Our customers in workshops, warehouses and hospitals build their own delivery and handling robots, and want to buy the part that drives. We need a self-driving indoor carrying base: a low mobile robot chassis with a flat top, ready for their equipment.

1. Carry 100 kg, up to 500 x 400 mm and 450 mm tall. Equipment bolts down with six M6 screws: two rows 260 mm apart, at 170 mm pitch lengthwise.
2. At most 700 mm long and 450 mm wide, with the top no higher than 350 mm. It must turn on the spot within an 800 mm circle.
3. At most 55 kg empty, so that two people can lift it.
4. Drive at 0.8 m/s or more, climb 1:12 ramps loaded, also on damp floors, and cross 8 mm door sills.
5. See obstacles at ankle height over 220 degrees ahead, anything up to 800 mm high from 1 m away, and obstacles behind.
6. Run 8 hours on a charge at 120 W average, from a 38.4 V supply.
7. Charge by plug, or at our existing docks (43.2 V, 5 A). Their sprung tips, 4 mm across, press with up to 30 N at 146 mm (plus) and 128 mm (minus) above the floor. They may land 25 mm off sideways and 2 mm off in height.
8. Give the customer 38.4 V at 4 A, Ethernet and a two-channel stop loop, with no plug on the docking side.
9. Emergency stop to ISO 13850, working without software. Fully loaded, it stops within 0.6 m.
10. Withstand dust and freshly mopped floors.
11. The battery must come out without lifting the base or touching the wheels.
12. 800 a year, at a middle price.

We have sheet-metal, welding, machining and coating shops, and regular suppliers of mouldings, castings, extrusions, rubber, springs, circuit boards, motors and standard parts.

---

## What the floor and the load ask for

The pieces of the empty base add up to 46 kg, its leads not counted. Loaded, that is 146 kg, or 1432 N. With rolling resistance taken as 2%:

- Level, gaining 0.3 m/s²: 44 + 29 = 73 N.
- Ramp of 1:12: 119 + 29 = 148 N.

A load 450 mm tall puts the common centre of mass about 430 mm up. Tipping will not decide the wheelbase, but the turning circle will.

## Where the driven wheels go

| Choice | Taken | Rejected, and why |
|---|---|---|
| Layout | Two driven wheels in the middle, four corner casters | Driven wheels 100 mm from the rear end: the front corner sweeps about 1.03 m, against 800 mm allowed |
| Suspension | Vertical slide | Arm 100 mm long, pivoted at axle height: peak thrust of 129 N shifts the tyre load by 129 x 70/100 = 90 N |
| Drive | Motor inside the wheel | Gear motor in line with the axle: only 50 mm lie between wheel and frame wall, and the battery is behind it |
| Body | Moulded shell | Vacuum-formed shell: every opening trimmed, ledges glued on |

With the drive axis near mid-length, the farthest corner is 352 mm away, so the circle is 704 mm.

The casters stand 420 mm apart lengthwise and 268 mm across. With the load centred sideways and the driven wheels at their usual height, a caster on an uneven floor takes at most (1432 - 378)/2 = 527 N, or 54 kg. Where the driven wheels drop 15 mm, their four springs push 4 x 2.1 x 15 = 126 N less and a caster takes 590 N. Casters rated 60 kg would allow a load centre 17 mm to one side in the first case and none in the second. These are rated 80 kg and allow (785 - 590) x 268/981 = 53 mm even in the second. Their 76 mm wheels and 100 mm height swing under the shell's skirt with 3 mm to spare.

## Grip that does not depend on the load

The casters are rigid and carry the payload; springs press the driven tyres down. Each spring has 2.2 mm wire, a 24 mm outside diameter and 11 coils, which gives 2.1 N/mm. Squeezed from 104 to 65 mm it pushes with 82 N. Two springs plus the weight of wheel and carriage put 189 N on each tyre.

- Dry floor, friction 0.7: 265 N.
- Damp floor, friction 0.4: 151 N, against the 148 N needed on the ramp.

At the foot of a 1:12 ramp the wheels drop 8.7 mm of their 15 mm, and each tyre loses 36 N. The base's centre then rises at about 1:24, which needs 60 + 29 = 89 N, against 122 N of damp grip.

Two hardened 12 mm rods a side, 80 mm apart, guide a milled carriage on four ball bushings. Over bumps, with the springs set hardest, a tyre carries up to 260 N. With a sideways skid of 182 N that tips the carriage with 260 x 39 + 182 x 83 = 25.2 N m. Over two rods and a 30 mm bushing pitch that is 421 N a bushing, and the skid itself adds 46 N: about 60% of the usual static rating for this size. Plain sleeves 60 mm long would hold back about a quarter of each load change by friction (2 x 0.2 x 39/60).

## The wheel is the motor

| At the wheels | Needed | Given |
|---|---|---|
| Level, continuous | 73 N | 2 x 3 N m / 0.07 m = 86 N |
| 1:12, short spells | 148 N | 2 x 9 N m / 0.07 m = 257 N |

The stator sits on a fixed hollow axle, and the magnets in the hub turn round it on a 6001 and a 6903 bearing. The axle is weakest at its clamped flats: 260 N x 25 mm + 182 N x 70 mm, on 386 mm³, is 50 MPa. Even three times that, at the notch where the flats end, stays well under the 300 MPa or so at which C45 yields.

With the weight over the drive axis, the 25 mm trail puts (1432 - 378) x 230/420 = 577 N on the two front casters going forward. Loaded so, they need 244 N to mount a 3 mm edge from rest. A sill needs a run-up: 8 mm takes 577 N x 0.008 m = 4.6 J, and 0.3 m/s supplies 6.6 J.

## Stopping with the power off

Two stop channels, one in the plus and one in the minus of the relay coils, cut off the driver and short the motor windings. At 0.6 N m/A and 0.6 ohm, two wheels brake with 2 x 0.6²/0.6/0.07² = 245 N for each m/s. From 1 m/s I estimate 0.45 m. No firmware takes part.

## Frame, deck and eyes

The load goes from a 4 mm steel deck into two 3 mm walls and two front uprights, then through a 4 mm base plate to the casters. The front casters hang ahead of the bulkhead, so two ribs 18 mm deep and 6 mm thick back each one: the 785 N that a caster may carry, 116 mm ahead of the bulkhead's swept-back wing, over 648 mm³ is 141 MPa. Ribs 4 mm thick would see 211 MPa, too near the 235 MPa at which this steel yields. With the wheel swung outward, though, the outer rib takes 70/91 of the load: 785 x 70/91 x 116/324 = 216 MPa, just as near. The ribs must be thicker unless a sum with the welded plate shows less, and the plate at the rear casters, which have no ribs, must be worked out too. The deck stands 3 mm above the shell, so wide loads do not rest on plastic.

A slot from 120 to 162 mm above the floor gives the lidar 250 degrees between the uprights. Two depth cameras aimed 18 degrees up see 1.2 m high from 1 m away. Two ultrasonic sensors look back.

## How the main pieces are made at 800 a year

| Pieces | Material | Process and what it asks |
|---|---|---|
| Base plate, walls, bulkheads, ribs, wheel guards | S235 and DC01 steel | Laser, folding, welding; tabs locate them |
| Suspension box | S235 steel | Laser, folding; rod holes reamed after bending |
| Deck, hatch | S235 steel | Laser, countersinking in a jig |
| Carriage | 6061-T6 | Milled, both bushing bores in one set-up |
| Hub, hub cover, stator carrier | 6061-T6 | Turned, fits cut in one chucking |
| Axle | C45 steel | Turned and bored, then milled |
| Tyre | Natural rubber | Vulcanised on the hub |
| Shell, lip | ABS | Moulded with 0.55 degrees of draft |
| Dock contacts, block | Brass, acetal | Milled; laser-cut |
| Stop cup | 6061-T6 | Turned |

Moulded hole patterns scatter. The shell's front feet have 4.8 mm holes that place it, and its rear ledges have slots 7 mm long.

Motors, encoders, casters, bushings, battery, driver, computer and sensors are bought.

## Leads that move and plugs that stay inside

Motor leads leave through the hollow axle, bow inside the suspension box to take its travel, and rise through a grommet to the driver; the phases pass a relay on each wall. Camera and lidar leads run below the scan plane and up the front bulkhead. Plugs that are alike could put the battery's 38.4 V on the computer's 12 V, so those on the power board latch and are coded, and none enters another's socket. Only the two phase relays' are alike, and may be swapped. Battery, switch and drive have plugs for 20 A, the others for 8 A, as their fuses ask. The customer's sockets face up in a well under a flush hatch. At the rear, the dock contacts stand out 9.5 mm and the stop button 7 mm, so a dock that stands square to the base cannot press it.

## Building and servicing it

Weld and coat the frame, then fit uprights and casters. Build each wheel and its slide on the bench with slack springs, preload them, and raise the module into the frame on four screws. Electronics, battery, sensors and rear panel follow, then lip, shell and deck.

The battery slides out backward once the rear panel is off; an angled key reaches the strap's two screws, 25 mm inside the opening. The pack fills that opening to 1.5 mm a side, so the panel's leads cannot stay in its way, however long they are. They part at coded in-line plugs in the 93 mm between the pack and the panel's fittings; the stop button's lies outside the right wall, behind the notch for its cup, and those of the two ultrasonic sensors are sealed and lie under the base plate. Each lead has 100 mm to spare, so that the panel can be drawn back to reach the plugs, and the loose ends are tucked into the wall's window and above the pack. The deck stays on. A wheel module needs deck and shell off.

## Check against the brief

| Need | Verdict |
|---|---|
| 100 kg, six M6 | Holes as asked, 260 mm apart at 170 mm pitch. To be load-tested, once the ribs and the plate at the rear casters are worked out; on uneven floors the casters' rating holds only with the load centred within 53 mm sideways, 1.3 mm less for each kilogram of the base over 46 |
| Size and circle | Met as drawn: 610 x 394 of 700 x 450 mm over contacts and swung casters, top at 315 of 350 mm, circle 704 of 800 mm; to be checked again with brakes, scanner, contact edge and the larger pack |
| 55 kg | Not shown yet: 46 kg without the leads, 49 kg with the larger pack; that leaves 6 kg for leads, brakes, scanner and contact edge, which are still to be weighed, like the casters |
| 0.8 m/s | Met on the level: 1 m/s; held to 0.5 m/s down ramps and 0.2 m/s over their crests |
| 1:12 ramp | Met dry, 148 of 257 N, for short spells, whose length the motors' heat sets and which must be worked out; damp has 3 N to spare, 1 N less for each kilogram over 46, to be tested. The larger pack and the brakes will use that up, so the springs must then be set harder: a full turn of the preload screws, 1 mm, adds 4 x 2.1 x 0.4 = 3.4 N |
| 8 mm sill | To be tested, with a run-up |
| Sight | Met at ankle height: 250 degrees. Up to 1.2 m high only in the cameras' 95 degrees ahead; if the buyer needs it over all 220, more cameras must go in; rear range to be tested |
| 8 hours | Missed once the pack ages. New, it has no reserve: 38.4 V x 25 Ah = 960 Wh, exactly 8 x 120 W. With 80% left it takes 25/0.8 = 31 Ah, so a 32 Ah pack must go in, 290 x 7/25 = 81 mm longer and 2.5 kg heavier. Moved 25 mm forward, as far as the front bulkhead lets it, it leaves 93 + 25 - 81 = 37 mm before the rear panel's fittings, and its handle alone takes 40. A longer tail within the 800 mm circle, or a pack of another shape, has to be worked out. Whether brakes and scanner stay within the 120 W must be checked |
| Docks and plug | Plug met: 5 A through a socket for 7 A. Sideways the tips fit, 54 of 60 mm. In height they just fit the contacts' flats, with nothing to spare for the base's own tolerances, so the contacts must be taller. The tips' 30 N would push off the empty base, which resists with 9 N, so motors or brakes must hold it; docking to be tested |
| Customer's sockets | Met: a 7 A outlet with a 5 A fuse, Ethernet and both stop channels, all on top; drawing the full 4 A shortens the shift |
| Stop within 0.6 m | On the level 0.45 m estimated, to be tested dry and damp, with the windings hot. Missed on a 1:12 ramp, where it creeps on |
| ISO 13850 | To be assessed; the only button is sunk in a cup 256 mm up at the tail, so others within reach may have to go on the stop loop |
| Dust and damp | Wheels sealed, to be tested; the guide rods are only blackened, and must be chromed if they rust |
| Battery removal | Not shown until the panel leads' in-line plugs are drawn and fit; the deck stays on with its equipment |
| Price | Not costed; to be worked out before release |

Weak spots I must close:

- There is no holding brake. Unpowered on 1:12, the loaded base creeps at (119 - 29)/245 = 0.37 m/s, so it must park on the level. Spring-applied brakes of at least 1.5 x 119 x 0.07/2 = 6.2 N m, half as much again as the ramp asks, released through both stop channels, must go on both driven wheels. Only 3 mm lie between hub cover and carriage, so the base must grow wider for them; whether the 56 mm still allowed are enough must be checked. A damp ramp leaves only 151 - 90 = 61 N of grip to stop with, so the computer drives down ramps, which are marked on its map, at no more than 0.5 m/s. With the brakes in, stopping from there takes 146 x 0.5²/(2 x 61) = 0.3 m. From 0.8 m/s it would take 0.77 m, so a speed monitor that opens both stop channels must still be added.
- Empty, the casters carry 73 N at most on the level, so a hard stop may pitch the base. At the crest of such a ramp each tyre presses with 225 N, which takes all the weight off them. The computer therefore crosses it at 0.2 m/s, where the shorted windings brake with only 245 x 0.2 = 49 N. The spring-applied brakes will add at least 2 x 6.2/0.07 = 177 N at any speed, so how far the base then pitches must be worked out, and tested with them in.
- There is no bumper. A safety-rated scanner must replace the lidar and open both stop channels before the base reaches anyone, at a higher price and with more room in the nose. In reverse a contact edge at the tail must do it, at a speed still to be worked out; the dock must not press it, nor may it keep the dock's tips off the contacts. The existing docks must be measured for that.
- The two drilled dimples in the shell's slot leave a thin floor, 3.5 - 1.5 = 2 mm; they must be shallower if it cracks in a knock test.

The model that follows notes the panel leads' in-line plugs and spare length but does not draw them, so their room is still to be checked. It still lacks the larger pack, the brakes, the scanner, the contact edge, the speed monitor and the taller dock contacts. I will not release it before they are in.

design.py (build123d, millimetres) builds the pieces and their assembly, and ends with product, the parts list, where each made piece names the folder of its shop programs. Its other words: bodies: what moves as one, the first standing still; joins: how the copies of a body hold; joints: a tree, each at 0 in the pose drawn; holds_by: the pair that keeps a setting, or hand, or load; stops: copies that meet at the end of a range; rolls: how it runs on the floor; springs: their two ends; cables: drawn only; order: each copy with the way it comes from, and how far; show: about six seconds of the product at work; along: threaded on before the wire is fixed; carries: the load of its use; yearly: how many are made in a year; spec: the ratings, loads, sizes and flows of such a product; drives: what moves each axis; tools: tool points with their payload. Part 1 of 3:

FILE: design.py
"""Six-wheeled indoor mobile robot base for 100 kg: two sprung hub wheels, four casters, a lidar and two depth cameras.

x points forward, y to the left, z up; the origin is on the floor between the drive wheels.
"""

import functools
import math

from build123d import *


SIDES = (1, -1)  # left, right
CLEAR = {3: 3.4, 4: 4.5, 5: 5.5, 6: 6.6}  # clearance holes, ISO 273 medium
PITCH = {3: 0.5, 4: 0.7, 5: 0.8, 6: 1.0}
CLINCH = {3: (4.2, 6.3, 1.5), 4: (5.4, 7.9, 2), 5: (6.4, 8.7, 2), 6: (8.7, 11, 4)}  # self-clinching nuts: hole, body, height
SINK = 2.24  # ISO 10642 head, in diameters
LEDGE_SCREW_L, LEDGE_FLANGE = 8, (9.4, 0.8)  # ISO 7380-2 M4: its flange spans the shell's slot

# Body
HALF, FRONT, REAR = 195, 319, -281
SKIRT_Z, SLOT_Z, ROOF_Z, RIM_Z, DECK_Z = 79, 120, 162, 312, 315
SLOT_FRONT = 300  # nose and lip both lean back to here
BOW_R, CORNER_R = 1100, 30
SHELL_T, LIP_T = 3.5, 3
DRAFT = 0.55  # degrees on the upright walls
SLOT_END = 92  # the slot's back walls run in from here at 45 degrees
LIP_SEAM = 0.3  # the lip is a moulding of its own
NOTCH_X = 186  # back of the notch behind the lidar
FOOT_X, FOOT_INSET = 177, 22  # floor behind the slot's walls
SPRUE_X, SPRUE_HOLE = 196, 12  # the sprue is drilled out of the slot's roof
DIMPLE_X, DIMPLE_Z, DIMPLE_D, DIMPLE_DEPTH = 184, 143, 6, 1.5  # one in each back wall of the slot
LEDGE_X, LEDGE_Y = (-245, -95), 168
LEDGE_SCREWS = [(x, s * 174) for s in SIDES for x in (-230, -110)]
FOOT_SCREWS = [(x, s * y) for s in SIDES for x, y in ((120, 153), (200, 73))]
SHELL_HOLE, LEDGE_SLOT = 4.8, 7  # ISO 273 coarse in shell and lip; the foot places the shell, and slots along x take its shrinkage
LIP_SCREWS = [(256, s * 50) for s in SIDES]
DECK_T, COVER_GAP = 4, 0.8  # the gap lies between the mouldings and all metal that shows
LOAD, LOAD_X = (512, 410, 465), -11

# Light strips: a bar and two chevrons, as (tail, length) along x
LIGHT_X, LIGHT_Z, LIGHT_H, CHEVRON = -227, 141, 21, 6
LIGHT_PARTS = ((0, 216), (225, 24), (260, 25))
LIGHT_L = sum(LIGHT_PARTS[-1]) + CHEVRON
DIFFUSER_RIM, DIFFUSER_FLANGE, DIFFUSER_RISE = 2.5, 1.6, 2.8  # a flange behind the openings
TROUGH_H, DIFFUSER_T, DIFFUSER_WALL = 16, 9, 2  # the lamps' trough clears the hub by 2 with the bump buffers squeezed to half
LIGHT_BOARD, LIGHT_PLUG = (LIGHT_L + 2 * DIFFUSER_RIM, TROUGH_H), (3, 0)
BOARD_T, BOARD_CORNER, BOARD_HOLE = 1.6, 2, 3.2

# Cameras and lidar
CAMERA_AT, CAMERA_TILT, CAMERA_YAW = (296.5, 100, 105.5), 28, 8  # the left window's middle, how far it leans back and how far it turns outward
FACET_W, FACET_Z = 102, 93  # each recess stands on a ledge, and is deepest at its outer wall
WINDOW, WINDOW_T, WINDOW_LAP = (66, 15), 1.5, 2
CAMERA, CAMERA_SCREWS, CAMERA_SCREW_DROP = (60, 17, 11), 22, 4.5
CAMERA_AIM, LENS = 18, (-5, -2)  # it sees from 13.5 degrees down (the floor from 0.4 m on) to 49.5 up; lens from the window's middle
CAMERA_BRACKET_T, CAMERA_BRACKET_W, CAMERA_FOOT, CAMERA_FOOT_SCREW = 2, 64, -39.5, -33.5
LIDAR_X, LIDAR_Z, LIDAR_BASE, LIDAR_BASE_H, LIDAR_D, LIDAR_H = 270, 80, 50, 33, 38, 79
LIDAR_HOLE, LIDAR_SOCKET_Z = 52, 9  # the uprights and the slot's walls leave it 250 of its 270 degrees
LIDAR_SCREWS = [(i * 19, j * 19) for i in SIDES for j in SIDES]
LIDAR_BRACKET_T, LIDAR_BRACKET_W, LIDAR_BRACKET_X = 3, 63, (180, 205, 301)  # heel, web, toe
LIDAR_BRACKET_SCREWS = [(188, s * 20) for s in SIDES]
UPRIGHT, UPRIGHT_AT, UPRIGHT_SCREWS, UPRIGHT_THREAD = 25, (218.5, 39.5), 5.5, 14

# Frame, all of it
BASE_Z, BASE_T, BASE_HALF = 100, 4, 187
SKIRT_STAY = 189.8  # beside each wheel the base plate reaches out to back the skirt
FLOOR_Z, FRAME_TOP = BASE_Z + BASE_T, DECK_Z - DECK_T
SHEET = 2  # bulkheads, wheel guards, strap and keepers
WALL_T, WALL_Y = 3, 81  # thickness and inner face
WALL_FLANGE_Y, WALL_FLANGE_END = 110, 138  # edge and front end of the top flange
BULKHEAD_X, BULKHEAD_BEND_Y, BULKHEAD_WING = 154, 103, 56
PANEL_T, PANEL_HALF = 1.5, 159
FRAME_REAR = REAR + PANEL_T
TAB, TAB_H, TAB_PLAY = 30, 3, 0.3
WALL_TABS, BULKHEAD_TABS = (-190, 112), (-68, 68)
END_TAB, END_TAB_Z = 8, 298  # these set the walls' tops apart in both bulkheads
RIB_X, RIB_Y, RIB_H, RIB_T, RIB_TABS = (85, 245), (89, 180), 18, 6, (175, 220)  # under the base plate, on both sides of each front caster
GUARD_Y, GUARD_Z = (133, 179), 158  # a hood over each tyre
SONAR_NOTCH = (6, 64)  # in the base plate's rear edge, for the sonars' nuts
DECK_SCREWS = [(x, s * 98) for s in SIDES for x in (-255, -130, 0, 122)]
PAYLOAD_NUTS = [(x, s * 130) for s in SIDES for x in (-200, -30, 140)]  # M6, for the buyer's equipment
FRONT_GROMMETS, REAR_GROMMETS = [(170, y) for y in (52, 0, -52)], [(-262, s * 97) for s in SIDES]
FLOOR_GROMMET, BOX_GROMMET = (16, 20), (20, 24)  # hole in the sheet, which passes the lead's plug, and rim
SENSOR_LEAD, AERIAL_LEAD, LIGHT_LEAD = 4, 2, 3
MOTOR_LEADS = {"phase": (1.9, 4.5), "encoder": (-2.5, 3)}  # how far beside the axle's axis, and diameter
TOP_WINDOW, TOP_WINDOWS = (100, 26), [(-208, 282), (-60, 282)]  # the leads' ways through both walls, as (x, z)
REAR_WINDOW, REAR_WINDOW_AT, FRONT_WINDOW, FRONT_WINDOW_Z, WINDOW_R = (36, 128), (-247, 178), (136, 46), 272, 8
BAY, BAY_TOP, BAY_R = 153, 288, 24  # the battery slides out through the rear bulkhead, with 1.5 a side

# Casters: 3 inch plate casters
CASTER_X, CASTER_Y, CASTER_TRAIL = (215, -205), 134, 25
CASTER_D, CASTER_W, FORK_W, CROWN_D = 76, 26, 36, 58
CASTER_PLATE, CASTER_HOLES = (84, 70, 3), (68, 54)
CASTERS = [(x, s * CASTER_Y) for x in CASTER_X for s in SIDES]
CASTER_SCREWS = [(x + i * CASTER_HOLES[0] / 2, y + j * CASTER_HOLES[1] / 2) for x, y in CASTERS for i in SIDES for j in SIDES]

# Suspension: a carriage rolls on two rods in a box
TYRE_D, TYRE_W, TYRE_SIDE_D, WHEEL_Y = 140, 40, 129, 156
AXLE_Z = TYRE_D / 2
BUMP, DROOP = 10, 15  # to the buffers' first touch; the foot of a 1:10 ramp takes 10.5 of the droop
BOX_T, BOX_HALF, BOX_Y, BOX_Z = 3, 77, (WALL_Y + WALL_T, 132), (30, 228)
BOX_SCREWS = [(s * 63, z) for s in SIDES for z in (130, 205)]
ROD_X, ROD_Y, ROD_D, SPIGOT_D, SPIGOT_L = 40, 117, 12, 8, 13
ROD_HOLE, SPIGOT_PLAY = ROD_D + 0.03, 0.1  # the rod is 12 g6 shafting as sold
ROD_GROOVE, ROD_HEAD = (8, 3.15), 3.5  # diameter and width; the keeper lies in it
KEEPER, LEAD_Y = (2 * ROD_X - ROD_GROOVE[0] - 1, 30), 106  # the motor's leads pass behind keeper and spring bar
CARRIAGE, CARRIAGE_Z = (108, 28, 65), 51
# The axle lies in the carriage's underside, so that the clamp pulls against a deep block and the bushings' bores stay parallel.
SADDLE_W, CLAMP, CLAMP_SCREWS = 52, (46, 25, 12), 16
CLAMP_SCREW_L, CLAMP_COUNTERBORE = 50, 11  # M6 from above, through the carriage into the clamp
BUSH, BUSH_SEAT, BUSH_LIP = (21, 30), 21.02, (16, 1.8)  # two LM12UU a rod, in an H7 bore between its lip and the spring seat
COLLAR_D, COLLAR_T, SEAT_D, SEAT_BORE = 26, 2, 18, 12.5  # the seat's sleeve guides the spring and meets the bump buffer
SEAT_SPIGOT = (BUSH_SEAT + 0.08, 3)  # pressed into the bore
BUMP_BUFFER, DROOP_BUFFER = (12.4, 18, 8), (12.4, 24, 3)
SPRING_WIRE, SPRING_D, SPRING_COILS, SPRING_FREE, SPRING_L = 2.2, 24, 11, 104, 65  # 2.1 N/mm and 82 N as fitted
SPRING_Z = CARRIAGE_Z + CARRIAGE[2] + COLLAR_T
SEAT_L = BOX_Z[1] - BOX_T - BUMP_BUFFER[2] - BUMP - SPRING_Z + COLLAR_T
BAR_T, BAR_Z, PRELOAD_X, PRELOAD_L = 4, SPRING_Z + SPRING_L, 21, 55

# Hub wheel, along its own z from the tyre's middle outward
HUB_D, HUB_BACK = 116, -18
TYRE_KEYS, TYRE_KEY = (-4, 9), (5, 1.5)  # grooves that the tyre is vulcanised into: from, width and depth
HUB_STEP, HUB_CAP = (94, 29), (38, 31.5)  # diameter and height of the two steps
HUB_BORE, HUB_RECESS, HUB_PILOT = (102, 15), (88, 21), 22
OUTER_BEARING, INNER_BEARING, BEARING_FIT = (12, 28, 8), (17, 30, 7), 0.02  # 6001-2RS and 6903-2RS in N7 seats
# Side load passes through solid shoulders both ways: outward by the cover, the 6903 and the axle's collar; inward by the hub, the 6001,
# a shim and the axle's step. The shim is picked from 0.3 to 1 thick, to leave END_FLOAT at least and 0.1 more at most.
JOURNAL_PLAY, SHIM, END_FLOAT = 0.01, (12.1, 16, 0.5), 0.05  # the standing inner rings slide on g6 journals
TIP_SHORT = 1  # the axle ends inside the 6001, 1.6 from the hub's floor
COVER_T, COVER_SPIGOT, COVER_PLAY, COVER_MOUTH = 4, 4.5, 0.05, 26
COVER_FACE = HUB_BACK + COVER_SPIGOT
COVER_PCD, COVER_SCREWS, COVER_THREAD = 109, 6, 8
ORING, ORING_GROOVE = (99, 1.5), (99.6, 2)
STATOR_D, STATOR_BORE, STACK, STATOR_TEETH, POLES, AIR_GAP = 90, 50, (-8, 14), 18, 20, 0.5
CARRIER_Z, CARRIER_SEAT, CARRIER_FIT, CARRIER_HOLES = (4, 16), 16, 0.035, (5, 32, 8)
CARRIER_CUP, CARRIER_FLANGE = 42, 54  # the stator stops on the flange, the encoder board on the cup's rim
COIL_R = 30  # where the coils begin
PHASE_SLOT, PHASE_SLOT_Z = 6, CARRIER_Z[0] - 0.5  # through the carrier's flange and web, open toward the coils' outer ends
CORE_D, CORES = 1.6, (-1.7, 0, 1.7)  # the phase lead's three 0.75 mm2 cores lie side by side in it
CORE_R, CORE_Z, JACKET_Z = 20.2, (15.2, -1), -10  # over the yoke, down the slot and across the cup; their jacket begins in the axle
BEAD, BEAD_Z = (7, 4), 5  # silicone fixes them in the slot, 5 clear of the hub
STATOR_PIN, STATOR_PIN_AT, STATOR_KEYWAY, PIN_FIT = (3, 6), (20.3, 9), (3.1, 1.5), 0.02  # a dowel from this radius and z clocks them
ENCODER_RING, ENCODER_PILOT_H, GLUE_GAP = (34, 44, 3.5), 2, 0.04
CIRCLIP, CIRCLIP_GROOVE = (15.2, 19.6, 1), 1.1  # DIN 471 16 x 1
AXLE_END, AXLE_FLATS, AXLE_AF, AXLE_COLLAR, AXLE_BORE = -50, -25, 14, 20, 8.5
WIRE_SLOT, POTTING_L = (-13, 3, 5.5), 6  # from, to, width; silicone shuts the bore
KEY, KEY_L, KEY_SEAT, KEY_HUB = 5, 10, 3, 2.3  # DIN 6885 A 5 x 5

# Battery and electronics, all of it
BATTERY, BATTERY_X = (290, 150, 135), -19
PAD, PAD_SQUEEZE = (240, 40, 6), 1
RAIL, RAIL_RAMP, RAIL_X, RAIL_Y, RAIL_Z = (350, 20, 5.5), 12, -47, 45, 168  # the pack slides on two and between two, with 0.5 a side
BATTERY_Z = FLOOR_Z + RAIL[2]
STRAP_W, STRAP_REAR, STRAP_PLAY = 40, -266, 0.5
TONGUE, TONGUE_SLOT = (5, 24), (3.5, 24.4)  # the strap's front end passes under the front bulkhead, and its shoulders stop there
STRAP_Z = BATTERY_Z + BATTERY[2] + PAD[2] - PAD_SQUEEZE
STRAP_SCREWS = [(STRAP_REAR + 10, s * 10) for s in SIDES]
TRAY_T, TRAY_X, TRAY_Z, TRAY_FLANGE, TRAY_PLAY = 1.5, (-244, 146), 261.5, 22, 0.3
TRAY_SCREWS = [(x, 248) for x in (-190, 110)]
COMPUTER, COMPUTER_X, DRIVER, DRIVER_X = (110, 124, 36), 75, (150, 97, 31), -70
EAR, EAR_T, PLUG_L = 11, 2, 14  # the units' mounting ears, and how far their plugs stand out
COMPUTER_SCREWS = [(i * 40, j * (COMPUTER[1] + EAR) / 2) for i in SIDES for j in SIDES]
DRIVER_SCREWS = [(i * 60, j * (DRIVER[1] + EAR) / 2) for i in SIDES for j in SIDES]
STANDOFF_L = 10
POWER_BOARD, POWER_AT = (130, 110), (-147, 175)
POWER_SCREWS = [(i * 59, j * 49) for i in SIDES for j in SIDES]
POWER_PLUGS = {"battery": (-52, 32), "switch": (-52, 10), "drive": (52, 32), "charger": (-54, -14), "dock": (-54, -32), "stop": (-33, -46),
               "loop": (-16.5, -46), "computer": (56, 10), "control": (56, -17.25), "outlet": (-8, -29), "left relay": (30, -47),
               "right relay": (44, -47)}
RELAY, RELAY_AT, RELAY_SCREWS, RELAY_PLUGS = (52, 35, 26), (58, 278), 30, {"motor": -18, "driver": 0, "coil": 18}  # one on each wall
CONTROL_BOARD, CONTROL_X = (64, 120), -208
CONTROL_SCREWS = [(i * 27, j * 55) for i in SIDES for j in SIDES]
CONTROL_PLUGS = {"power": (24, -36.75), "can": (24, 0), "computer": (24, 38), "left light": (0, 52), "right light": (0, -52),
                 "service": (-24, 38), "left sonar": (-24, 19), "infrared": (-24, 0), "right sonar": (-24, -19), "battery": (24, -14)}
ANTENNA_AT, AERIAL_Y = (190, 280), 26
CLIP_AT, CLIP_RISE = (-218, 220), 5  # holds each light strip's lead to the shell

# Rear panel and its fittings as (y, z), all of it
PANEL_SCREWS = [(s * 147, z) for s in SIDES for z in (120, 205, 300)]
STOP_AT, SWITCH_AT, CHARGER_AT, SERVICE_AT, INFRARED_AT = (-124, 256), (-55, 200), (-64, 137), (64, 137), (0, 190)
SONARS = [(s * 16, 90) for s in SIDES]
CONTACT, CONTACT_Z, CONTACT_SCREWS, CONTACT_THREAD = (70, 10, 11), (146, 128), 24, 6.5
TERMINAL_X, TERMINAL_ROOM = -9, (38, 8.6)  # the ring terminals lie on the brass, in windows of the block
BLOCK, BLOCK_SCREWS, BLOCK_Z = (100, 42, 6), 44, sum(CONTACT_Z) / 2
INFRARED, INFRARED_SCREWS = (64, 38, 14), 27
# The mushroom stands 7 out of the panel, 3 when latched, and 2.5 behind the dock contacts. Fingers have 14 all round it, to twist it free.
CUP_D, CUP_BORE, CUP_DEPTH, CUP_FLOOR, CUP_THREAD, STOP_STROKE = 70, 58, 19.5, 3, 7, 4
CUP_SCREWS = [((CUP_D + CUP_BORE) / 4 * math.cos(a), (CUP_D + CUP_BORE) / 4 * math.sin(a)) for a in map(math.radians, (0, 120, 240))]
VENTS, VENT, VENT_PITCH, VENT_Z = 19, (26, 3), 8, 274
LARGE_FITTING, SMALL_FITTING, PANEL_PLAY = 22, 16, 0.3  # 22 mm fittings to IEC 60947-5-1

# Stop loop, power and Ethernet for the buyer's equipment face up in a well under a flush hatch, off the docking face
WELL_AT, WELL, WELL_Z = (-115, 140), (88, 52), 262  # its middle, the room between its legs, and its floor's top
WELL_ENDS, WELL_TONGUE, WELL_ROOT_R, WELL_FOOT_Z = 78, 70, 6, 222  # both flanges lie under the deck, and a tongue turns down on to the left wall
SOCKET_PITCH, BRIDGE = 28, (19, 33)  # a mated GX16 plug ends 14 under the hatch
LOOP_AT, OUTLET_AT, NETWORK_AT = WELL_SOCKETS = [(WELL_AT[0] + k * SOCKET_PITCH, WELL_AT[1]) for k in (-1, 0, 1)]
WELL_SCREWS = [(WELL_AT[0] + s * SOCKET_PITCH, WELL_FOOT_Z + 8) for s in SIDES]  # M4, as (x, z)
HATCH, HATCH_R, HATCH_PLAY, HATCH_NOTCH = (127, 54), 6, 0.5, (24, 10)  # the deck's opening; the buyer's leads leave by the notch
HATCH_SCREWS, HANGER_SCREWS = ([(WELL_AT[0] + s * x, WELL_AT[1]) for s in SIDES] for x in (55, 72))  # M4, through hatch and deck into the flanges

UP, DOWN, FORE, AFT = (0, 0, 1), (0, 0, -1), (1, 0, 0), (-1, 0, 0)
ON_BASE = (Align.CENTER, Align.CENTER, Align.MIN)
HANGING = (Align.CENTER, Align.CENTER, Align.MAX)


def tan(degrees):
    return math.tan(math.radians(degrees))


def at(point, way):
    """A place whose z points along way."""
    return Plane(origin=point, z_dir=way).location


def mirrored(half):
    """A whole outline from the half on the left."""
    return [*half, *((x, -y) for x, y in reversed(half))]


def plan(half, front, rear, inset=0.0):
    """The body's outline from above: bowed front, straight sides, round corners."""
    r, bow, y = CORNER_R - inset, BOW_R - inset, half - CORNER_R
    front, rear, half = front - inset, rear + inset, half - inset
    turn = math.asin(y / (bow - r))
    blend = (front - bow + bow * math.cos(turn), bow * math.sin(turn))
    corner = front - bow + (bow - r) * math.cos(turn)
    with BuildSketch() as outline:
        with BuildLine():
            ThreePointArc((blend[0], -blend[1]), (front, 0), blend)
            RadiusArc(blend, (corner, half), -r)
            Line((corner, half), (rear + r, half))
            RadiusArc((rear + r, half), (rear, y), -r)
            Line((rear, y), (rear, -y))
            RadiusArc((rear, -y), (rear + r, -half), -r)
            Line((rear + r, -half), (corner, -half))
            RadiusArc((corner, -half), (blend[0], -blend[1]), -r)
        make_face()
    return outline.sketch


def polygon(points):
    area = sum(a[0] * b[1] - b[0] * a[1] for a, b in zip(points, points[1:] + points[:1]))
    with BuildSketch() as shape:
        Polygon(*(points if area > 0 else points[::-1]), align=None)
    return shape.sketch


def grown(points, by):
    """A polygon's corners with all its sides moved outward."""
    area = sum(a[0] * b[1] - b[0] * a[1] for a, b in zip(points, points[1:] + points[:1]))
    return beside([points[-1], *points, points[0]], -math.copysign(1, area) * by)[1:-1]


def beside(points, by):
    """A run of points moved to its left."""
    lefts = [(Vector(b) - Vector(a)).normalized().rotate(Axis.Z, 90) for a, b in zip(points, points[1:])]
    shifts = [(a + b) / (1 + a.dot(b)) for a, b in zip([lefts[0], *lefts], [*lefts, lefts[-1]])]
    return [(p[0] + by * s.X, p[1] + by * s.Y) for p, s in zip(points, shifts)]


def lofted(*sections):
    """A ruled solid through (z, sketch) sections."""
    with BuildPart() as solid:
        loft([(Pos(0, 0, z) * sketch).face() for z, sketch in sections], ruled=True)
    return solid.part


def drafted(points, z0, z1, sign=1):
    """A prism that is true at z0 and narrows (sign 1) or widens (sign -1) toward z1 by the draft."""
    return lofted((z0, polygon(points)), (z1, polygon(grown(points, -sign * abs(z1 - z0) * tan(DRAFT)))))


def rectangle(x0, x1, y0, y1):
    return [(x0, y0), (x1, y0), (x1, y1), (x0, y1)]


def bent(middle, t):
    """The section of a sheet bent along a middle line, with an inner radius of one thickness."""
    left, right = beside(middle, t / 2), beside(middle, -t / 2)
    with BuildSketch() as section:
        add(polygon(left + right[::-1]))
        for k in range(1, len(middle) - 1):
            a, b, c = map(Vector, middle[k - 1:k + 2])
            inner, outer = (left[k], right[k]) if (b - a).cross(c - b).Z > 0 else (right[k], left[k])
            fillet(section.vertices().sort_by_distance((*inner, 0))[0], t)
            fillet(section.vertices().sort_by_distance((*outer, 0))[0], 2 * t)
    return section.sketch


def turned(profile):
    """A solid of revolution about z from (radius, z) corners."""
    with BuildPart() as solid:
        with BuildSketch(Plane.XZ):
            add(polygon(profile))
        revolve(axis=Axis.Z)
    return solid.part


def blind_thread(d, depth):
    """What drill and tap take from a face at z = 0: the thread, three pitches of core hole and the drill's point."""
    core, deep = (d - PITCH[d]) / 2, depth + 3 * PITCH[d]
    return turned([(0, 0), (d / 2, 0), (d / 2, -depth), (core, -depth), (core, -deep), (0, -deep - core * tan(31))])


def ring(bore, outside, z0, z1):
    return turned(rectangle(bore / 2, outside / 2, z0, z1))


# ---------------------------------------------------------------- covers

def side_y(z):
    return HALF + (z - (SKIRT_Z + RIM_Z) / 2) * tan(DRAFT)


def shell_plan(z, inset=0.0):
    nose = SLOT_FRONT + (FRONT - SLOT_FRONT) * (z - ROOF_Z) / (RIM_Z - ROOF_Z)
    return plan(side_y(z), nose, REAR - side_y(z) + HALF, inset)


def lip_plan(z, inset=0.0):
    slope = (FRONT - SLOT_FRONT) / (SLOT_Z - SKIRT_Z)
    front = SLOT_FRONT + (SLOT_Z - z) * slope - inset * (math.hypot(1, slope) - 1)
    return plan(side_y(2 * SLOT_Z - z), front, 0, inset)


BEYOND = 15  # cutters reach so far past the body
WEDGE = SLOT_END + HALF  # x + |y| on the slot's back walls
UPRIGHT_X = (UPRIGHT_AT[0] - UPRIGHT / 2, UPRIGHT_AT[0] + UPRIGHT / 2)
UPRIGHT_Y = (UPRIGHT_AT[1] - UPRIGHT / 2, UPRIGHT_AT[1] + UPRIGHT / 2)
SLOT = mirrored([(FRONT + BEYOND, HALF + BEYOND), (SLOT_END - BEYOND, HALF + BEYOND), (UPRIGHT_X[1], WEDGE - UPRIGHT_X[1]),
                 (UPRIGHT_X[1], UPRIGHT_Y[1] + 1.5), (UPRIGHT_X[0] - 1.5, UPRIGHT_Y[1] + 1.5), (UPRIGHT_X[0] - 1.5, UPRIGHT_Y[0]),
                 (NOTCH_X, UPRIGHT_Y[0])])
WEDGE_BACK, HORN_Y = WEDGE - 1.4 * SHELL_T, UPRIGHT_Y[1] + 1.5 + SHELL_T
SLOT_BACK = mirrored([(FRONT + BEYOND, HALF + BEYOND), (WEDGE_BACK - HALF - BEYOND, HALF + BEYOND), (WEDGE_BACK - HORN_Y - 1.5, HORN_Y + 1.5),
                      (WEDGE_BACK - HORN_Y - 1.5, HORN_Y), (UPRIGHT_X[0] - 1.5 - SHELL_T, HORN_Y),
                      (UPRIGHT_X[0] - 1.5 - SHELL_T, UPRIGHT_Y[0] + SHELL_T), (NOTCH_X - SHELL_T, UPRIGHT_Y[0] + SHELL_T)])
FOOT = mirrored([(FRONT + 2 * BEYOND, HALF + 2 * BEYOND), (SLOT_END, HALF + 2 * BEYOND), (SLOT_END, HALF - FOOT_INSET),
                 (FOOT_X, WEDGE - FOOT_INSET - FOOT_X)])


def light_plane(s):
    """On the shell's inner face at the strip's tail, z outward."""
    return Plane(origin=(LIGHT_X, s * (side_y(LIGHT_Z) - SHELL_T), LIGHT_Z), x_dir=FORE, z_dir=(0, s, -tan(DRAFT)))


def chevrons(play=0.0):
    h = LIGHT_H / 2
    return [grown([(x, -h), (x + l, -h), (x + l + CHEVRON, 0), (x + l, h), (x, h), (x + CHEVRON, 0)], -play) for x, l in LIGHT_PARTS]


def light_openings(s, reach):
    return [light_plane(s).location * drafted(outline, -1, reach, -1) for outline in chevrons()]


def rear_opening():
    return drafted(rectangle(REAR - BEYOND, REAR + BEYOND, -PANEL_HALF - COVER_GAP, PANEL_HALF + COVER_GAP), RIM_Z + 1, SKIRT_Z - 1, -1)


def upright_holes():
    return [drafted(grown(rectangle(*UPRIGHT_X, s * UPRIGHT_Y[0], s * UPRIGHT_Y[1]), COVER_GAP), ROOF_Z, ROOF_Z + SHELL_T + 1, -1) for s in SIDES]


def shell_holes():
    """Round holes in the foot, and slots in the ledges."""
    h, flare = SHELL_T + 1, 0.1
    pin = turned([(0, 0), (SHELL_HOLE / 2, 0), (SHELL_HOLE / 2 + flare, h), (0, h)])
    with BuildPart() as blade:
        with BuildSketch():
            SlotOverall(LEDGE_SLOT, SHELL_HOLE)
        extrude(amount=h, taper=-math.degrees(math.atan(flare / h)))
    return [Pos(x, y, SLOT_Z) * pin for x, y in FOOT_SCREWS] + [Pos(x, y, FLOOR_Z) * blade.part for x, y in LEDGE_SCREWS]


@functools.cache
def shell_room():
    """The inside of the shell from the base plate up."""
    with BuildPart() as room:
        add(lofted((FLOOR_Z, shell_plan(FLOOR_Z, SHELL_T)), (RIM_Z + 1, shell_plan(RIM_Z + 1, SHELL_T))))
        add(drafted(SLOT_BACK, ROOF_Z + SHELL_T, SLOT_Z + 1, -1), mode=Mode.SUBTRACT)
        add(drafted(FOOT, SLOT_Z + SHELL_T, FLOOR_Z - 1, -1), mode=Mode.SUBTRACT)
        for s in SIDES:
            add(drafted(rectangle(*LEDGE_X, s * LEDGE_Y, s * (HALF + BEYOND)), FLOOR_Z + SHELL_T, FLOOR_Z - 1, -1), mode=Mode.SUBTRACT)
    return room.part


def shell_underside():
    """What is open from below: the skirt's room, the lip's place and the lidar slot."""
    flare = (FLOOR_Z - SKIRT_Z + 1) * 2 * tan(DRAFT)
    return [lofted((SKIRT_Z - 1, shell_plan(SKIRT_Z - 1, SHELL_T - flare)), (FLOOR_Z, shell_plan(FLOOR_Z, SHELL_T))),
            drafted(grown(FOOT, 0.3), SLOT_Z, SKIRT_Z - 1, -1), drafted(SLOT, ROOF_Z, SLOT_Z - 1, -1), rear_opening()]


@functools.cache
def shell_moulding():
    with BuildPart() as shell:
        add(lofted((SKIRT_Z, shell_plan(SKIRT_Z)), (RIM_Z, shell_plan(RIM_Z))))
        add(shell_room(), mode=Mode.SUBTRACT)
        for opening in [*shell_underside(), *upright_holes(), *shell_holes(), *light_openings(1, BEYOND), *light_openings(-1, BEYOND)]:
            add(opening, mode=Mode.SUBTRACT)
    return shell.part


DIMPLES = [((DIMPLE_X, s * (WEDGE - DIMPLE_X), DIMPLE_Z), Vector(1, s, 0).normalized()) for s in SIDES]


def make_shell():
    with BuildPart() as shell:
        add(shell_moulding())
        with Locations((SPRUE_X, 0, ROOF_Z + SHELL_T)):
            Hole(SPRUE_HOLE / 2, SHELL_T)
        with Locations(*[at(point, out) for point, out in DIMPLES]):
            Hole(DIMPLE_D / 2, DIMPLE_DEPTH)
    return shell.part


def camera_place(s):
    """Upright, at the window's middle, x square to the recess."""
    return Pos(CAMERA_AT[0], s * CAMERA_AT[1], CAMERA_AT[2]) * Rot(0, 0, s * CAMERA_YAW)


def window_place(s):
    """On the facet, z square to it and outward."""
    return camera_place(s) * Plane(origin=(0, 0, 0), x_dir=(0, 1, 0), z_dir=(1, 0, tan(CAMERA_TILT))).location


def facet(s, wall=0.0):
    """The recess round a window, or with wall its bulge on the inside."""
    sections = []
    for z, flare in ((FACET_Z - wall - CAMERA_AT[2], 0), (SLOT_Z + 1 - CAMERA_AT[2], 1)):
        back, half = -z * tan(CAMERA_TILT) - wall * math.hypot(1, tan(CAMERA_TILT)), FACET_W / 2 + wall + flare
        sections.append((z, polygon(rectangle(back, 2 * BEYOND, -half, half))))
    return camera_place(s) * lofted(*sections)


@functools.cache
def lip_room():
    """The lip's hollow underside, less its screw bosses."""
    with BuildPart() as room:
        add(lofted((SKIRT_Z - 1, lip_plan(SKIRT_Z - 1, LIP_T)), (SLOT_Z - LIP_T, lip_plan(SLOT_Z - LIP_T, LIP_T))))
        add([facet(s, LIP_T) for s in SIDES], mode=Mode.SUBTRACT)
        for places, d in ((FOOT_SCREWS, 8.5), (LIP_SCREWS, 6.4)):
            with Locations(*[(x, y, FLOOR_Z) for x, y in places]):
                Cone(d / 2, d / 2 + (SLOT_Z - FLOOR_Z) * tan(1), SLOT_Z - FLOOR_Z, align=ON_BASE, mode=Mode.SUBTRACT)
    return room.part


def lip_pins():
    """The bosses' holes: four for M4 screws, two blind ones for tapping screws."""
    h = SLOT_Z - FLOOR_Z
    through = turned([(0, -1), (SHELL_HOLE / 2 + h * tan(DRAFT), -1), (SHELL_HOLE / 2, h), (0, h)])
    blind = turned([(0, -1), (1.2, -1), (1.2 - 11 * tan(DRAFT), 10), (0, 10)])
    return [Pos(x, y, FLOOR_Z) * through for x, y in FOOT_SCREWS] + [Pos(x, y, FLOOR_Z) * blind for x, y in LIP_SCREWS]


def lip_cuts():
    """What is open from above: all behind the floor's edge, the uprights' notch, the lidar's hole and the facets."""
    edge = [(SLOT_END + LIP_SEAM, HALF + BEYOND), (SLOT_END + LIP_SEAM, HALF - FOOT_INSET), FOOT[3], (FOOT_X, UPRIGHT_Y[1] + COVER_GAP),
            (UPRIGHT_X[1] + COVER_GAP, UPRIGHT_Y[1] + COVER_GAP)]
    h = LIDAR_HOLE / 2
    return [drafted(mirrored([(-BEYOND, HALF + BEYOND), *edge]), SKIRT_Z - 1, SLOT_Z + 1, -1),
            drafted(rectangle(LIDAR_X - h, LIDAR_X + h, -h, h), SLOT_Z - LIP_T - 1, SLOT_Z + 1, -1), *(facet(s) for s in SIDES)]


@functools.cache
def lip_moulding():
    with BuildPart() as lip:
        add(lofted((SKIRT_Z, lip_plan(SKIRT_Z)), (SLOT_Z, lip_plan(SLOT_Z))))
        for opening in [lip_room(), *lip_cuts(), *lip_pins()]:
            add(opening, mode=Mode.SUBTRACT)
    return lip.part


def make_lip():
    with BuildPart() as lip:
        add(lip_moulding())
        for s in SIDES:  # a rebate for the pane, and the opening behind it
            for lap, depth in ((0, WINDOW_T), (WINDOW_LAP, LIP_T + 1)):
                with BuildSketch(Plane(window_place(s))):
                    SlotOverall(*(v - 2 * lap for v in WINDOW))
                extrude(amount=-depth, mode=Mode.SUBTRACT)
    return lip.part


def make_camera_window():
    with BuildPart() as pane:
        with BuildSketch():
            SlotOverall(*(v - 0.4 for v in WINDOW))
        extrude(amount=WINDOW_T)
    return pane.part


DIFFUSER_OUTLINE = grown(rectangle(0, LIGHT_L, -LIGHT_H / 2, LIGHT_H / 2), DIFFUSER_RIM)
TROUGH = rectangle(0.5 - DIFFUSER_RIM, LIGHT_L + DIFFUSER_RIM - 0.5, -TROUGH_H / 2, TROUGH_H / 2)


def lamp_channel():
    return drafted(grown(TROUGH, -DIFFUSER_WALL), -DIFFUSER_T, -1.2)


def make_diffuser():
    with BuildPart() as diffuser:
        add(drafted(DIFFUSER_OUTLINE, -DIFFUSER_FLANGE, 0))
        add(drafted(TROUGH, -DIFFUSER_FLANGE, -DIFFUSER_T))
        add([drafted(outline, 0, DIFFUSER_RISE) for outline in chevrons(0.2)])
        add(lamp_channel(), mode=Mode.SUBTRACT)
    return diffuser.part


def make_deck():
    with BuildPart() as deck:
        with BuildSketch():
            add(shell_plan(FRAME_TOP, SHELL_T + COVER_GAP))
            with Locations(WELL_AT):
                RectangleRounded(*HATCH, HATCH_R, mode=Mode.SUBTRACT)
        extrude(amount=DECK_T)
        with Locations(*[(x, y, DECK_T) for x, y in HANGER_SCREWS]):
            CounterSinkHole(CLEAR[4] / 2, 4 * SINK / 2, counter_sink_angle=90)
        with Locations(*[(x, y, DECK_T) for x, y in DECK_SCREWS], *[(UPRIGHT_AT[0], s * UPRIGHT_AT[1], DECK_T) for s in SIDES]):
            CounterSinkHole(CLEAR[5] / 2, 5 * SINK / 2, counter_sink_angle=90)
        with Locations(*PAYLOAD_NUTS):
            Hole(CLINCH[6][0] / 2)
    return deck.part


def make_hatch():
    with BuildPart() as hatch:
        with BuildSketch():
            with Locations(WELL_AT):
                RectangleRounded(*(v - 2 * HATCH_PLAY for v in HATCH), HATCH_R - HATCH_PLAY)
            with Locations((WELL_AT[0], WELL_AT[1] - HATCH[1] / 2)):
                RectangleRounded(HATCH_NOTCH[0], 2 * HATCH_NOTCH[1], HATCH_R, mode=Mode.SUBTRACT)
        extrude(amount=DECK_T)
        with Locations(*[(x, y, DECK_T) for x, y in HATCH_SCREWS]):
            CounterSinkHole(CLEAR[4] / 2, 4 * SINK / 2, counter_sink_angle=90)
    return hatch.part


def make_load():
    with BuildPart() as load:
        Box(*LOAD, align=ON_BASE)
    return load.part


def make_upright():
    h = FRAME_TOP - FLOOR_Z
    with BuildPart() as upright:
        Box(UPRIGHT, UPRIGHT, h, align=ON_BASE)
        with Locations((0, 0, h), *[at((s * UPRIGHT_SCREWS, s * UPRIGHT_SCREWS, 0), DOWN) for s in SIDES]):
            add(blind_thread(5, UPRIGHT_THREAD), mode=Mode.SUBTRACT)
    return upright.part


# ---------------------------------------------------------------- casters, lidar and cameras

CROWN_Z = BASE_Z - 12  # top of the fork, under the ball race


def make_caster_plate():
    with BuildPart() as plate:
        with BuildSketch(Plane.XY.offset(BASE_Z)):
            RectangleRounded(*CASTER_PLATE[:2], 8)
            with GridLocations(*CASTER_HOLES, 2, 2):
                Circle(CLEAR[6] / 2, mode=Mode.SUBTRACT)
        extrude(amount=-CASTER_PLATE[2])
        top = BASE_Z - CASTER_PLATE[2]  # upper race and king pin
        add(turned([(0, top), (26, top), (26, top - 3), (24, top - 4.9), (6, top - 4.9), (6, CROWN_Z - 3.1), (10, CROWN_Z - 3.1), (9, CROWN_Z - 5),
                    (0, CROWN_Z - 5)]))
    return plate.part


def make_caster_fork():
    axle, nose, t, half = CASTER_D / 2, CASTER_TRAIL + 7, 3, FORK_W / 2
    low = axle - 5
    with BuildPart() as fork:
        with Locations((0, 0, low)):
            Cone(half - 1, CROWN_D / 2, CROWN_Z - low, align=ON_BASE)
        split(bisect_by=Plane.YZ.offset(5), keep=Keep.BOTTOM)
        with Locations((0, 0, low)):
            Box(nose, FORK_W, CROWN_Z - low, align=(Align.MIN, Align.CENTER, Align.MIN))
        with BuildSketch():
            Circle(half - t)
            Rectangle(nose, FORK_W - 2 * t, align=(Align.MIN, Align.CENTER))
        extrude(amount=CROWN_Z - t, mode=Mode.SUBTRACT)
        with BuildSketch(Plane.XZ):
            add(polygon([(4, 0), (4, low), (-CROWN_D / 2, axle + 30), (-CROWN_D / 2, 0)]))
        extrude(amount=FORK_W, both=True, mode=Mode.SUBTRACT)
        add(ring(12, 48, CROWN_Z, CROWN_Z + 4))
        with Locations((0, 0, CROWN_Z + 4)):
            Hole(6.05, 8)
        with BuildSketch(Plane.XZ):
            with Locations((CASTER_TRAIL, axle)):
                Circle(4)
        extrude(amount=half + 6, both=True)
    return fork.part


def make_caster_wheel():
    r, half = CASTER_D / 2, CASTER_W / 2
    with BuildPart() as wheel:
        with BuildSketch(Plane.XZ) as section:
            add(polygon(rectangle(4.05, r, -half, half)))
            fillet(section.vertices().group_by(Axis.X)[-1], 10)
        revolve(axis=Axis.Z)
        add(ring(8.1, 14, -FORK_W / 2 + 3.2, FORK_W / 2 - 3.2))
    return wheel.part


def make_lidar():
    with BuildPart() as lidar:
        with BuildSketch():
            RectangleRounded(LIDAR_BASE, LIDAR_BASE, 4)
        extrude(amount=LIDAR_BASE_H)
        Cylinder(LIDAR_D / 2, LIDAR_H, align=ON_BASE)
        chamfer(lidar.edges().group_by(Axis.Z)[-1], 1)
        with Locations((-LIDAR_D / 2, 0)):  # the spine in its blind sector
            Box(8, 18, LIDAR_H - 2, align=ON_BASE)
        with Locations(at((-LIDAR_BASE / 2, 0, LIDAR_SOCKET_Z), AFT)):  # keyed M12 plug
            Cylinder(6, PLUG_L, align=ON_BASE)
        with Locations(*LIDAR_SCREWS):
            Cylinder(1.5, 7, align=ON_BASE, mode=Mode.SUBTRACT)
    return lidar.part


def make_lidar_bracket():
    heel, web, toe = LIDAR_BRACKET_X
    t = LIDAR_BRACKET_T
    with BuildPart() as bracket:
        with BuildSketch(Plane.XZ):
            add(bent([(heel, BASE_Z - t / 2), (web, BASE_Z - t / 2), (web, LIDAR_Z - t / 2), (toe, LIDAR_Z - t / 2)], t))
        extrude(amount=LIDAR_BRACKET_W / 2, both=True)
        with BuildSketch():  # the lidar's lead lies in this notch
            with Locations((heel, 0)):
                RectangleRounded(2 * (web - heel + 12), 14, 3)
        extrude(amount=BASE_Z, mode=Mode.SUBTRACT)
        with Locations(*LIDAR_BRACKET_SCREWS):
            Hole(CLEAR[4] / 2)
        with Locations(Plane(origin=(LIDAR_X, 0, LIDAR_Z - t), x_dir=FORE, z_dir=DOWN)):
            with Locations(*LIDAR_SCREWS):
                CounterSinkHole(CLEAR[3] / 2, 3 * SINK / 2, counter_sink_angle=90)
    return bracket.part


CAMERA_THREADS = [(i * CAMERA_SCREWS, j * CAMERA_SCREW_DROP) for i in SIDES for j in SIDES]  # it can be fitted either way up
CAMERA_SEAT = Plane(origin=(LENS[0], 0, LENS[1]), x_dir=(0, 1, 0), z_dir=(1, 0, tan(CAMERA_AIM))).location * Pos(0, 0, -CAMERA[2])
CAMERA_HEADS = [CAMERA_SEAT * at((s * CAMERA_SCREWS, -CAMERA_SCREW_DROP, -CAMERA_BRACKET_T), DOWN) for s in SIDES]


def make_camera():
    """z is its line of sight; a keyed USB plug stands at the +x end."""
    with BuildPart() as camera:
        with BuildSketch():
            RectangleRounded(*CAMERA[:2], 4)
        extrude(amount=CAMERA[2])
        with Locations(*[(x, 0, CAMERA[2]) for x in (-20, -6, 6, 20)]):  # lenses and projector
            Hole(3, 0.8)
        with Locations((CAMERA[0] / 2, 0, CAMERA[2] / 2)):
            Box(PLUG_L, 11, 6)
        with Locations(*CAMERA_THREADS):
            Cylinder(1.5, 5.5, align=ON_BASE, mode=Mode.SUBTRACT)
    return camera.part


def make_camera_bracket():
    """About the middle of its window."""
    t, tilt = CAMERA_BRACKET_T, math.radians(CAMERA_AIM)
    seat, level = (CAMERA_SEAT * Pos(0, 0, -t / 2)).position, FLOOR_Z + t / 2 - CAMERA_AT[2]
    knee, toe = (seat.X - (level - seat.Z) * math.tan(tilt), level), (seat.X + 10 * math.sin(tilt), seat.Z - 10 * math.cos(tilt))
    with BuildPart() as bracket:
        with BuildSketch(Plane.XZ):
            add(bent([(CAMERA_FOOT, level), knee, toe], t))
        extrude(amount=CAMERA_BRACKET_W / 2, both=True)
        with Locations(*[(CAMERA_FOOT_SCREW, s * CAMERA_SCREWS, level + t) for s in SIDES]):
            Hole(CLEAR[4] / 2, 2 * t)
        with Locations(*CAMERA_HEADS):
            Hole(CLEAR[3] / 2, t)
    return bracket.part


# ---------------------------------------------------------------- suspension, drawn for the left side

def make_suspension_box():
    t, (back, edge), (low, high) = BOX_T, BOX_Y, BOX_Z
    x, y = BOX_HALF - t / 2, back + t / 2
    with BuildPart() as box:
        with BuildSketch(Plane.XY.offset(low + 2 * t)):
            add(bent([(-x, edge), (-x, y), (x, y), (x, edge)], t))
        extrude(amount=high - low - 4 * t)
        with BuildSketch(Plane.YZ):
            add(bent([(edge, low + t / 2), (y, low + t / 2), (y, high - t / 2), (edge, high - t / 2)], t))
        extrude(amount=BOX_HALF - 2 * t, both=True)
        with BuildSketch(*[Plane.YZ.offset(v) for v in (-BOX_HALF, BOX_HALF - t)]):  # the end flanges close the corners
            add(polygon(rectangle(back + 3 * t, edge, low + t / 2, high - t / 2)))
        extrude(amount=t)
        with Locations(*[at((u, back + t, z), (0, 1, 0)) for u, z in BOX_SCREWS]):
            Hole(CLEAR[6] / 2, t)
        for u, z, d in ((ROD_X, low + t, SPIGOT_D), (ROD_X, high, ROD_HOLE), (PRELOAD_X, high, CLINCH[6][0])):
            with Locations(*[(s * u, ROD_Y, z) for s in SIDES]):
                Hole(d / 2, t)
        with Locations((0, LEAD_Y, high)):
            Hole(BOX_GROMMET[0] / 2, t)
    return box.part


GROOVE_Z = BOX_Z[1] - BOX_Z[0] - BOX_T - (ROD_GROOVE[1] - SHEET) / 2
ROD_L = GROOVE_Z + ROD_GROOVE[1] + ROD_HEAD


def rod_profile():
    r, spigot = ROD_D / 2, (SPIGOT_D - SPIGOT_PLAY) / 2
    return [(0, -SPIGOT_L), (spigot - 0.5, -SPIGOT_L), (spigot, 0.5 - SPIGOT_L), (spigot, 0), (r - 0.5, 0), (r, 0.5), (r, ROD_L - 0.5),
            (r - 0.5, ROD_L), (0, ROD_L)]


def make_guide_rod():
    with BuildPart() as rod:
        add(turned(rod_profile()))
        add(ring(ROD_GROOVE[0], ROD_D + 1, GROOVE_Z, GROOVE_Z + ROD_GROOVE[1]), mode=Mode.SUBTRACT)
    return rod.part

def make_keeper():
    """It slides into both rods' grooves from the wheel's side, past the grommet, and the lock nuts clamp it."""
    with BuildPart() as keeper:
        with BuildSketch():
            RectangleRounded(*KEEPER, 4)
            with Locations((0, LEAD_Y - ROD_Y - KEEPER[1] / 2)):
                SlotCenterToCenter(KEEPER[1], BOX_GROMMET[1] + 1, rotation=90, mode=Mode.SUBTRACT)
            with GridLocations(2 * PRELOAD_X, 1, 2, 1):
                Circle(CLEAR[6] / 2, mode=Mode.SUBTRACT)
        extrude(amount=SHEET)
    return keeper.part


def make_spring_bar():
    """It lies on both springs and slides on their seats' sleeves."""
    with BuildPart() as bar:
        with BuildSketch():
            RectangleRounded(*CARRIAGE[:2], 8)
            with GridLocations(2 * ROD_X, 1, 2, 1):
                Circle(SEAT_D / 2 + 0.3, mode=Mode.SUBTRACT)
            with Locations((0, -CARRIAGE[1] / 2)):
                Circle(BOX_GROMMET[0] / 2, mode=Mode.SUBTRACT)
        extrude(amount=BAR_T)
    return bar.part


AXLE_SEAT = AXLE_Z + AXLE_AF / 2 - CARRIAGE_Z  # the upper flat lies here
SADDLE_Z = AXLE_SEAT - AXLE_AF + 0.5  # the clamp bears on the axle, not on the saddle
CLAMP_Z = AXLE_Z - AXLE_AF / 2 - CLAMP[2]
CLAMP_HEAD_Z = CLAMP_Z + CLAMP_SCREW_L  # the screws end flush with the clamp's underside
CLAMP_HEAD_DEPTH = CARRIAGE_Z + CARRIAGE[2] - CLAMP_HEAD_Z
AXLE_SLOT = INNER_BEARING[0] + 0.1


def make_carriage():
    with BuildPart() as carriage:
        with BuildSketch():
            RectangleRounded(*CARRIAGE[:2], 3)
        extrude(amount=CARRIAGE[2])
        for width, z in ((SADDLE_W, SADDLE_Z), (AXLE_SLOT, AXLE_SEAT)):
            with Locations((0, 0, z)):
                Box(width, 2 * CARRIAGE[1], CARRIAGE[2], align=HANGING, mode=Mode.SUBTRACT)
        with Locations(*[(s * ROD_X, 0, CARRIAGE[2]) for s in SIDES]):
            CounterSinkHole(BUSH_SEAT / 2, BUSH_SEAT / 2 + 0.5, CARRIAGE[2] - BUSH_LIP[1], counter_sink_angle=90)
            Hole(BUSH_LIP[0] / 2)
        with Locations(*[(s * CLAMP_SCREWS, 0, CARRIAGE[2]) for s in SIDES]):
            CounterBoreHole(CLEAR[6] / 2, CLAMP_COUNTERBORE / 2, CLAMP_HEAD_DEPTH)
    return carriage.part


def make_axle_clamp():
    with BuildPart() as clamp:
        Box(*CLAMP, align=ON_BASE)
        with GridLocations(2 * CLAMP_SCREWS, 1, 2, 1):
            Hole(3)
    return clamp.part


def make_bush():
    r, outside, length = ROD_D / 2, BUSH[0] / 2, BUSH[1]
    with BuildPart() as bush:
        add(turned([(r, 0.5), (r + 0.5, 0), (outside - 0.5, 0), (outside, 0.5), (outside, length - 0.5), (outside - 0.5, length), (r + 0.5, length),
                    (r, length - 0.5)]))
    return bush.part


def seat_profile():
    """A sleeve that stands on a collar at z = 0."""
    r, sleeve, spigot, low = SEAT_BORE / 2, SEAT_D / 2, SEAT_SPIGOT[0] / 2, -SEAT_SPIGOT[1]
    return [(r, SEAT_L - 0.5), (r + 0.5, SEAT_L), (sleeve - 0.5, SEAT_L), (sleeve, SEAT_L - 0.5), (sleeve, COLLAR_T), (COLLAR_D / 2, COLLAR_T),
            (COLLAR_D / 2, 0), (spigot, 0), (spigot, low + 0.3), (spigot - 0.3, low), (r, low)]


def make_spring_seat():
    with BuildPart() as seat:
        add(turned(seat_profile()))
    return seat.part


def make_spring():
    with BuildPart() as spring:
        add(ring(SPRING_D - 2 * SPRING_WIRE, SPRING_D, 0, SPRING_L))
    return spring.part


def rubber_ring(size):
    with BuildPart() as buffer:
        add(ring(*size[:2], 0, size[2]))
    return buffer.part


# ---------------------------------------------------------------- hub wheel

def tyre_keys():
    width, depth = TYRE_KEY
    return [ring(HUB_D - 2 * depth, HUB_D + 2, z, z + width) for z in TYRE_KEYS]


def make_tyre():
    half, bore = TYRE_W / 2, HUB_D / 2
    with BuildPart() as tyre:
        with BuildSketch(Plane.XZ):
            with BuildLine():
                Polyline((TYRE_SIDE_D / 2, -half), (bore, -half), (bore, half), (TYRE_SIDE_D / 2, half))
                ThreePointArc((TYRE_SIDE_D / 2, half), (TYRE_D / 2, 0), (TYRE_SIDE_D / 2, -half))
            make_face()
        revolve(axis=Axis.Z)
        add(tyre_keys())
    return tyre.part


def hub_outside():
    (step, step_z), (cap, cap_z), r, face = HUB_STEP, HUB_CAP, HUB_D / 2, TYRE_W / 2
    return [(0, cap_z), (cap / 2 - 0.5, cap_z), (cap / 2, cap_z - 0.5), (cap / 2, step_z), (step / 2 - 2.5, step_z), (step / 2, step_z - 2.5),
            (step / 2, face), (r, face), (r, HUB_BACK)]


def hub_inside():
    (bore, bore_z), (recess, recess_z), seat, floor = HUB_BORE, HUB_RECESS, (OUTER_BEARING[1] - BEARING_FIT) / 2, HUB_RECESS[1] + OUTER_BEARING[2]
    return [(bore / 2 + 0.5, HUB_BACK), (bore / 2, HUB_BACK + 1), (bore / 2, bore_z), (recess / 2, bore_z), (recess / 2, recess_z),
            (seat + 0.5, recess_z), (seat, recess_z + 0.5), (seat, floor), (HUB_PILOT / 2, floor), (HUB_PILOT / 2, floor + 0.6), (0, floor + 0.6)]


def make_hub():
    with BuildPart() as hub:
        add(turned(hub_outside() + hub_inside()))
        add(tyre_keys(), mode=Mode.SUBTRACT)
        with Locations(Plane(origin=(0, 0, HUB_BACK), x_dir=FORE, z_dir=DOWN)):
            with PolarLocations(COVER_PCD / 2, COVER_SCREWS):
                add(blind_thread(3, COVER_THREAD), mode=Mode.SUBTRACT)
    return hub.part


ORING_Z, COVER_TOP = HUB_BACK + COVER_SPIGOT / 2, COVER_FACE + ENCODER_PILOT_H


def cover_outside():
    r, spigot, back = HUB_D / 2 - 0.1, (HUB_BORE[0] - COVER_PLAY) / 2, HUB_BACK - COVER_T
    pilot = (ENCODER_RING[0] - GLUE_GAP) / 2
    return [(pilot - 0.4, COVER_TOP), (pilot, COVER_TOP - 0.4), (pilot, COVER_FACE), (spigot - 0.4, COVER_FACE), (spigot, COVER_FACE - 0.4),
            (spigot, HUB_BACK), (r, HUB_BACK), (r, back)]


def cover_inside():
    seat, floor = (INNER_BEARING[1] - BEARING_FIT) / 2, COVER_FACE - INNER_BEARING[2]
    return [(seat + 0.5, COVER_TOP), (seat, COVER_TOP - 0.5), (seat, floor), (COVER_MOUTH / 2, floor), (COVER_MOUTH / 2, HUB_BACK - COVER_T)]


def make_hub_cover():
    with BuildPart() as cover:
        add(turned(cover_outside() + cover_inside()[::-1]))
        add(ring(ORING_GROOVE[0], HUB_D, ORING_Z - ORING_GROOVE[1] / 2, ORING_Z + ORING_GROOVE[1] / 2), mode=Mode.SUBTRACT)
        with Locations(Plane(origin=(0, 0, HUB_BACK - COVER_T), x_dir=FORE, z_dir=DOWN)):
            with PolarLocations(COVER_PCD / 2, COVER_SCREWS):
                CounterSinkHole(CLEAR[3] / 2, 3, counter_sink_angle=90)
    return cover.part


AXLE_TIP = HUB_RECESS[1] + OUTER_BEARING[2] - TIP_SHORT
AXLE_STEP = HUB_RECESS[1] - END_FLOAT - SHIM[2]
BORE_END = WIRE_SLOT[1] - 3
KEY_Z = sum(CARRIER_Z) / 2


def axle_profile():
    journal, shank = ((bearing[0] - JOURNAL_PLAY) / 2 for bearing in (OUTER_BEARING, INNER_BEARING))
    seat, collar, step = (CARRIER_SEAT + CARRIER_FIT) / 2, AXLE_COLLAR / 2, AXLE_STEP
    return [(0, AXLE_TIP), (journal - 0.5, AXLE_TIP), (journal, AXLE_TIP - 0.5), (journal, step), (seat - 0.5, step), (seat, step - 1),
            (seat, CARRIER_Z[0]), (collar, CARRIER_Z[0]), (collar, COVER_FACE), (shank, COVER_FACE), (shank, AXLE_END + 0.5), (shank - 0.5, AXLE_END)]


def make_axle():
    r = AXLE_BORE / 2
    with BuildPart() as axle:
        add(turned([*axle_profile(), (r + 0.5, AXLE_END), (r, AXLE_END + 0.5), (r, BORE_END), (0, BORE_END + r * tan(31))]))
        add(ring(CIRCLIP[0], AXLE_COLLAR, CARRIER_Z[1], CARRIER_Z[1] + CIRCLIP_GROOVE), mode=Mode.SUBTRACT)
        with Locations(*[(s * (AXLE_AF / 2 + 5), 0, AXLE_FLATS) for s in SIDES]):
            Box(10, AXLE_COLLAR, 40, align=HANGING, mode=Mode.SUBTRACT)
        with BuildSketch(Plane.YZ):  # the leads leave the bore here
            with Locations((0, sum(WIRE_SLOT[:2]) / 2)):
                SlotOverall(WIRE_SLOT[1] - WIRE_SLOT[0], WIRE_SLOT[2], rotation=90)
        extrude(amount=AXLE_COLLAR, both=True, mode=Mode.SUBTRACT)
        with BuildSketch(Plane.YZ.offset(CARRIER_SEAT / 2 - KEY_SEAT)):
            with Locations((0, KEY_Z)):
                SlotOverall(KEY_L, KEY, rotation=90)
        extrude(amount=KEY, mode=Mode.SUBTRACT)
    return axle.part


def make_key():
    with BuildPart() as key:
        with BuildSketch(Plane.YZ.offset(CARRIER_SEAT / 2 - KEY_SEAT)):
            with Locations((0, KEY_Z)):
                SlotOverall(KEY_L, KEY, rotation=90)
        extrude(amount=KEY)
    return key.part


def make_circlip():
    bore, outside, t = CIRCLIP
    with BuildPart() as clip:
        with BuildSketch():
            Circle(outside / 2)
            with Locations((outside / 2, 0)):  # the lugs
                RectangleRounded(4, 9, 1.5)
                with GridLocations(1, 5, 1, 2):
                    Circle(0.85, mode=Mode.SUBTRACT)
            Circle(bore / 2, mode=Mode.SUBTRACT)
            Rectangle(outside, 1.5, align=(Align.MIN, Align.CENTER), mode=Mode.SUBTRACT)
        extrude(amount=t)
    return clip.part


def make_shim():
    with BuildPart() as shim:
        add(ring(*SHIM[:2], 0, SHIM[2]))
    return shim.part


def make_potting():
    with BuildPart() as potting:
        Cylinder(AXLE_BORE / 2, POTTING_L, align=ON_BASE)
        for x, d in MOTOR_LEADS.values():
            with Locations((x, 0)):
                Hole(d / 2)
    return potting.part


def make_lead_potting():
    with BuildPart() as bead:
        with Locations((-CORE_R, 0, BEAD_Z)):
            Box(BEAD[0], PHASE_SLOT, BEAD[1], align=ON_BASE)
        with Locations(*[(-CORE_R, y, BEAD_Z) for y in CORES]):
            Hole(CORE_D / 2)
    return bead.part


CARRIER_RIM = STACK[0] + BOARD_T
PIN_PLACE = at((STATOR_PIN_AT[0], 0, STATOR_PIN_AT[1]), FORE)
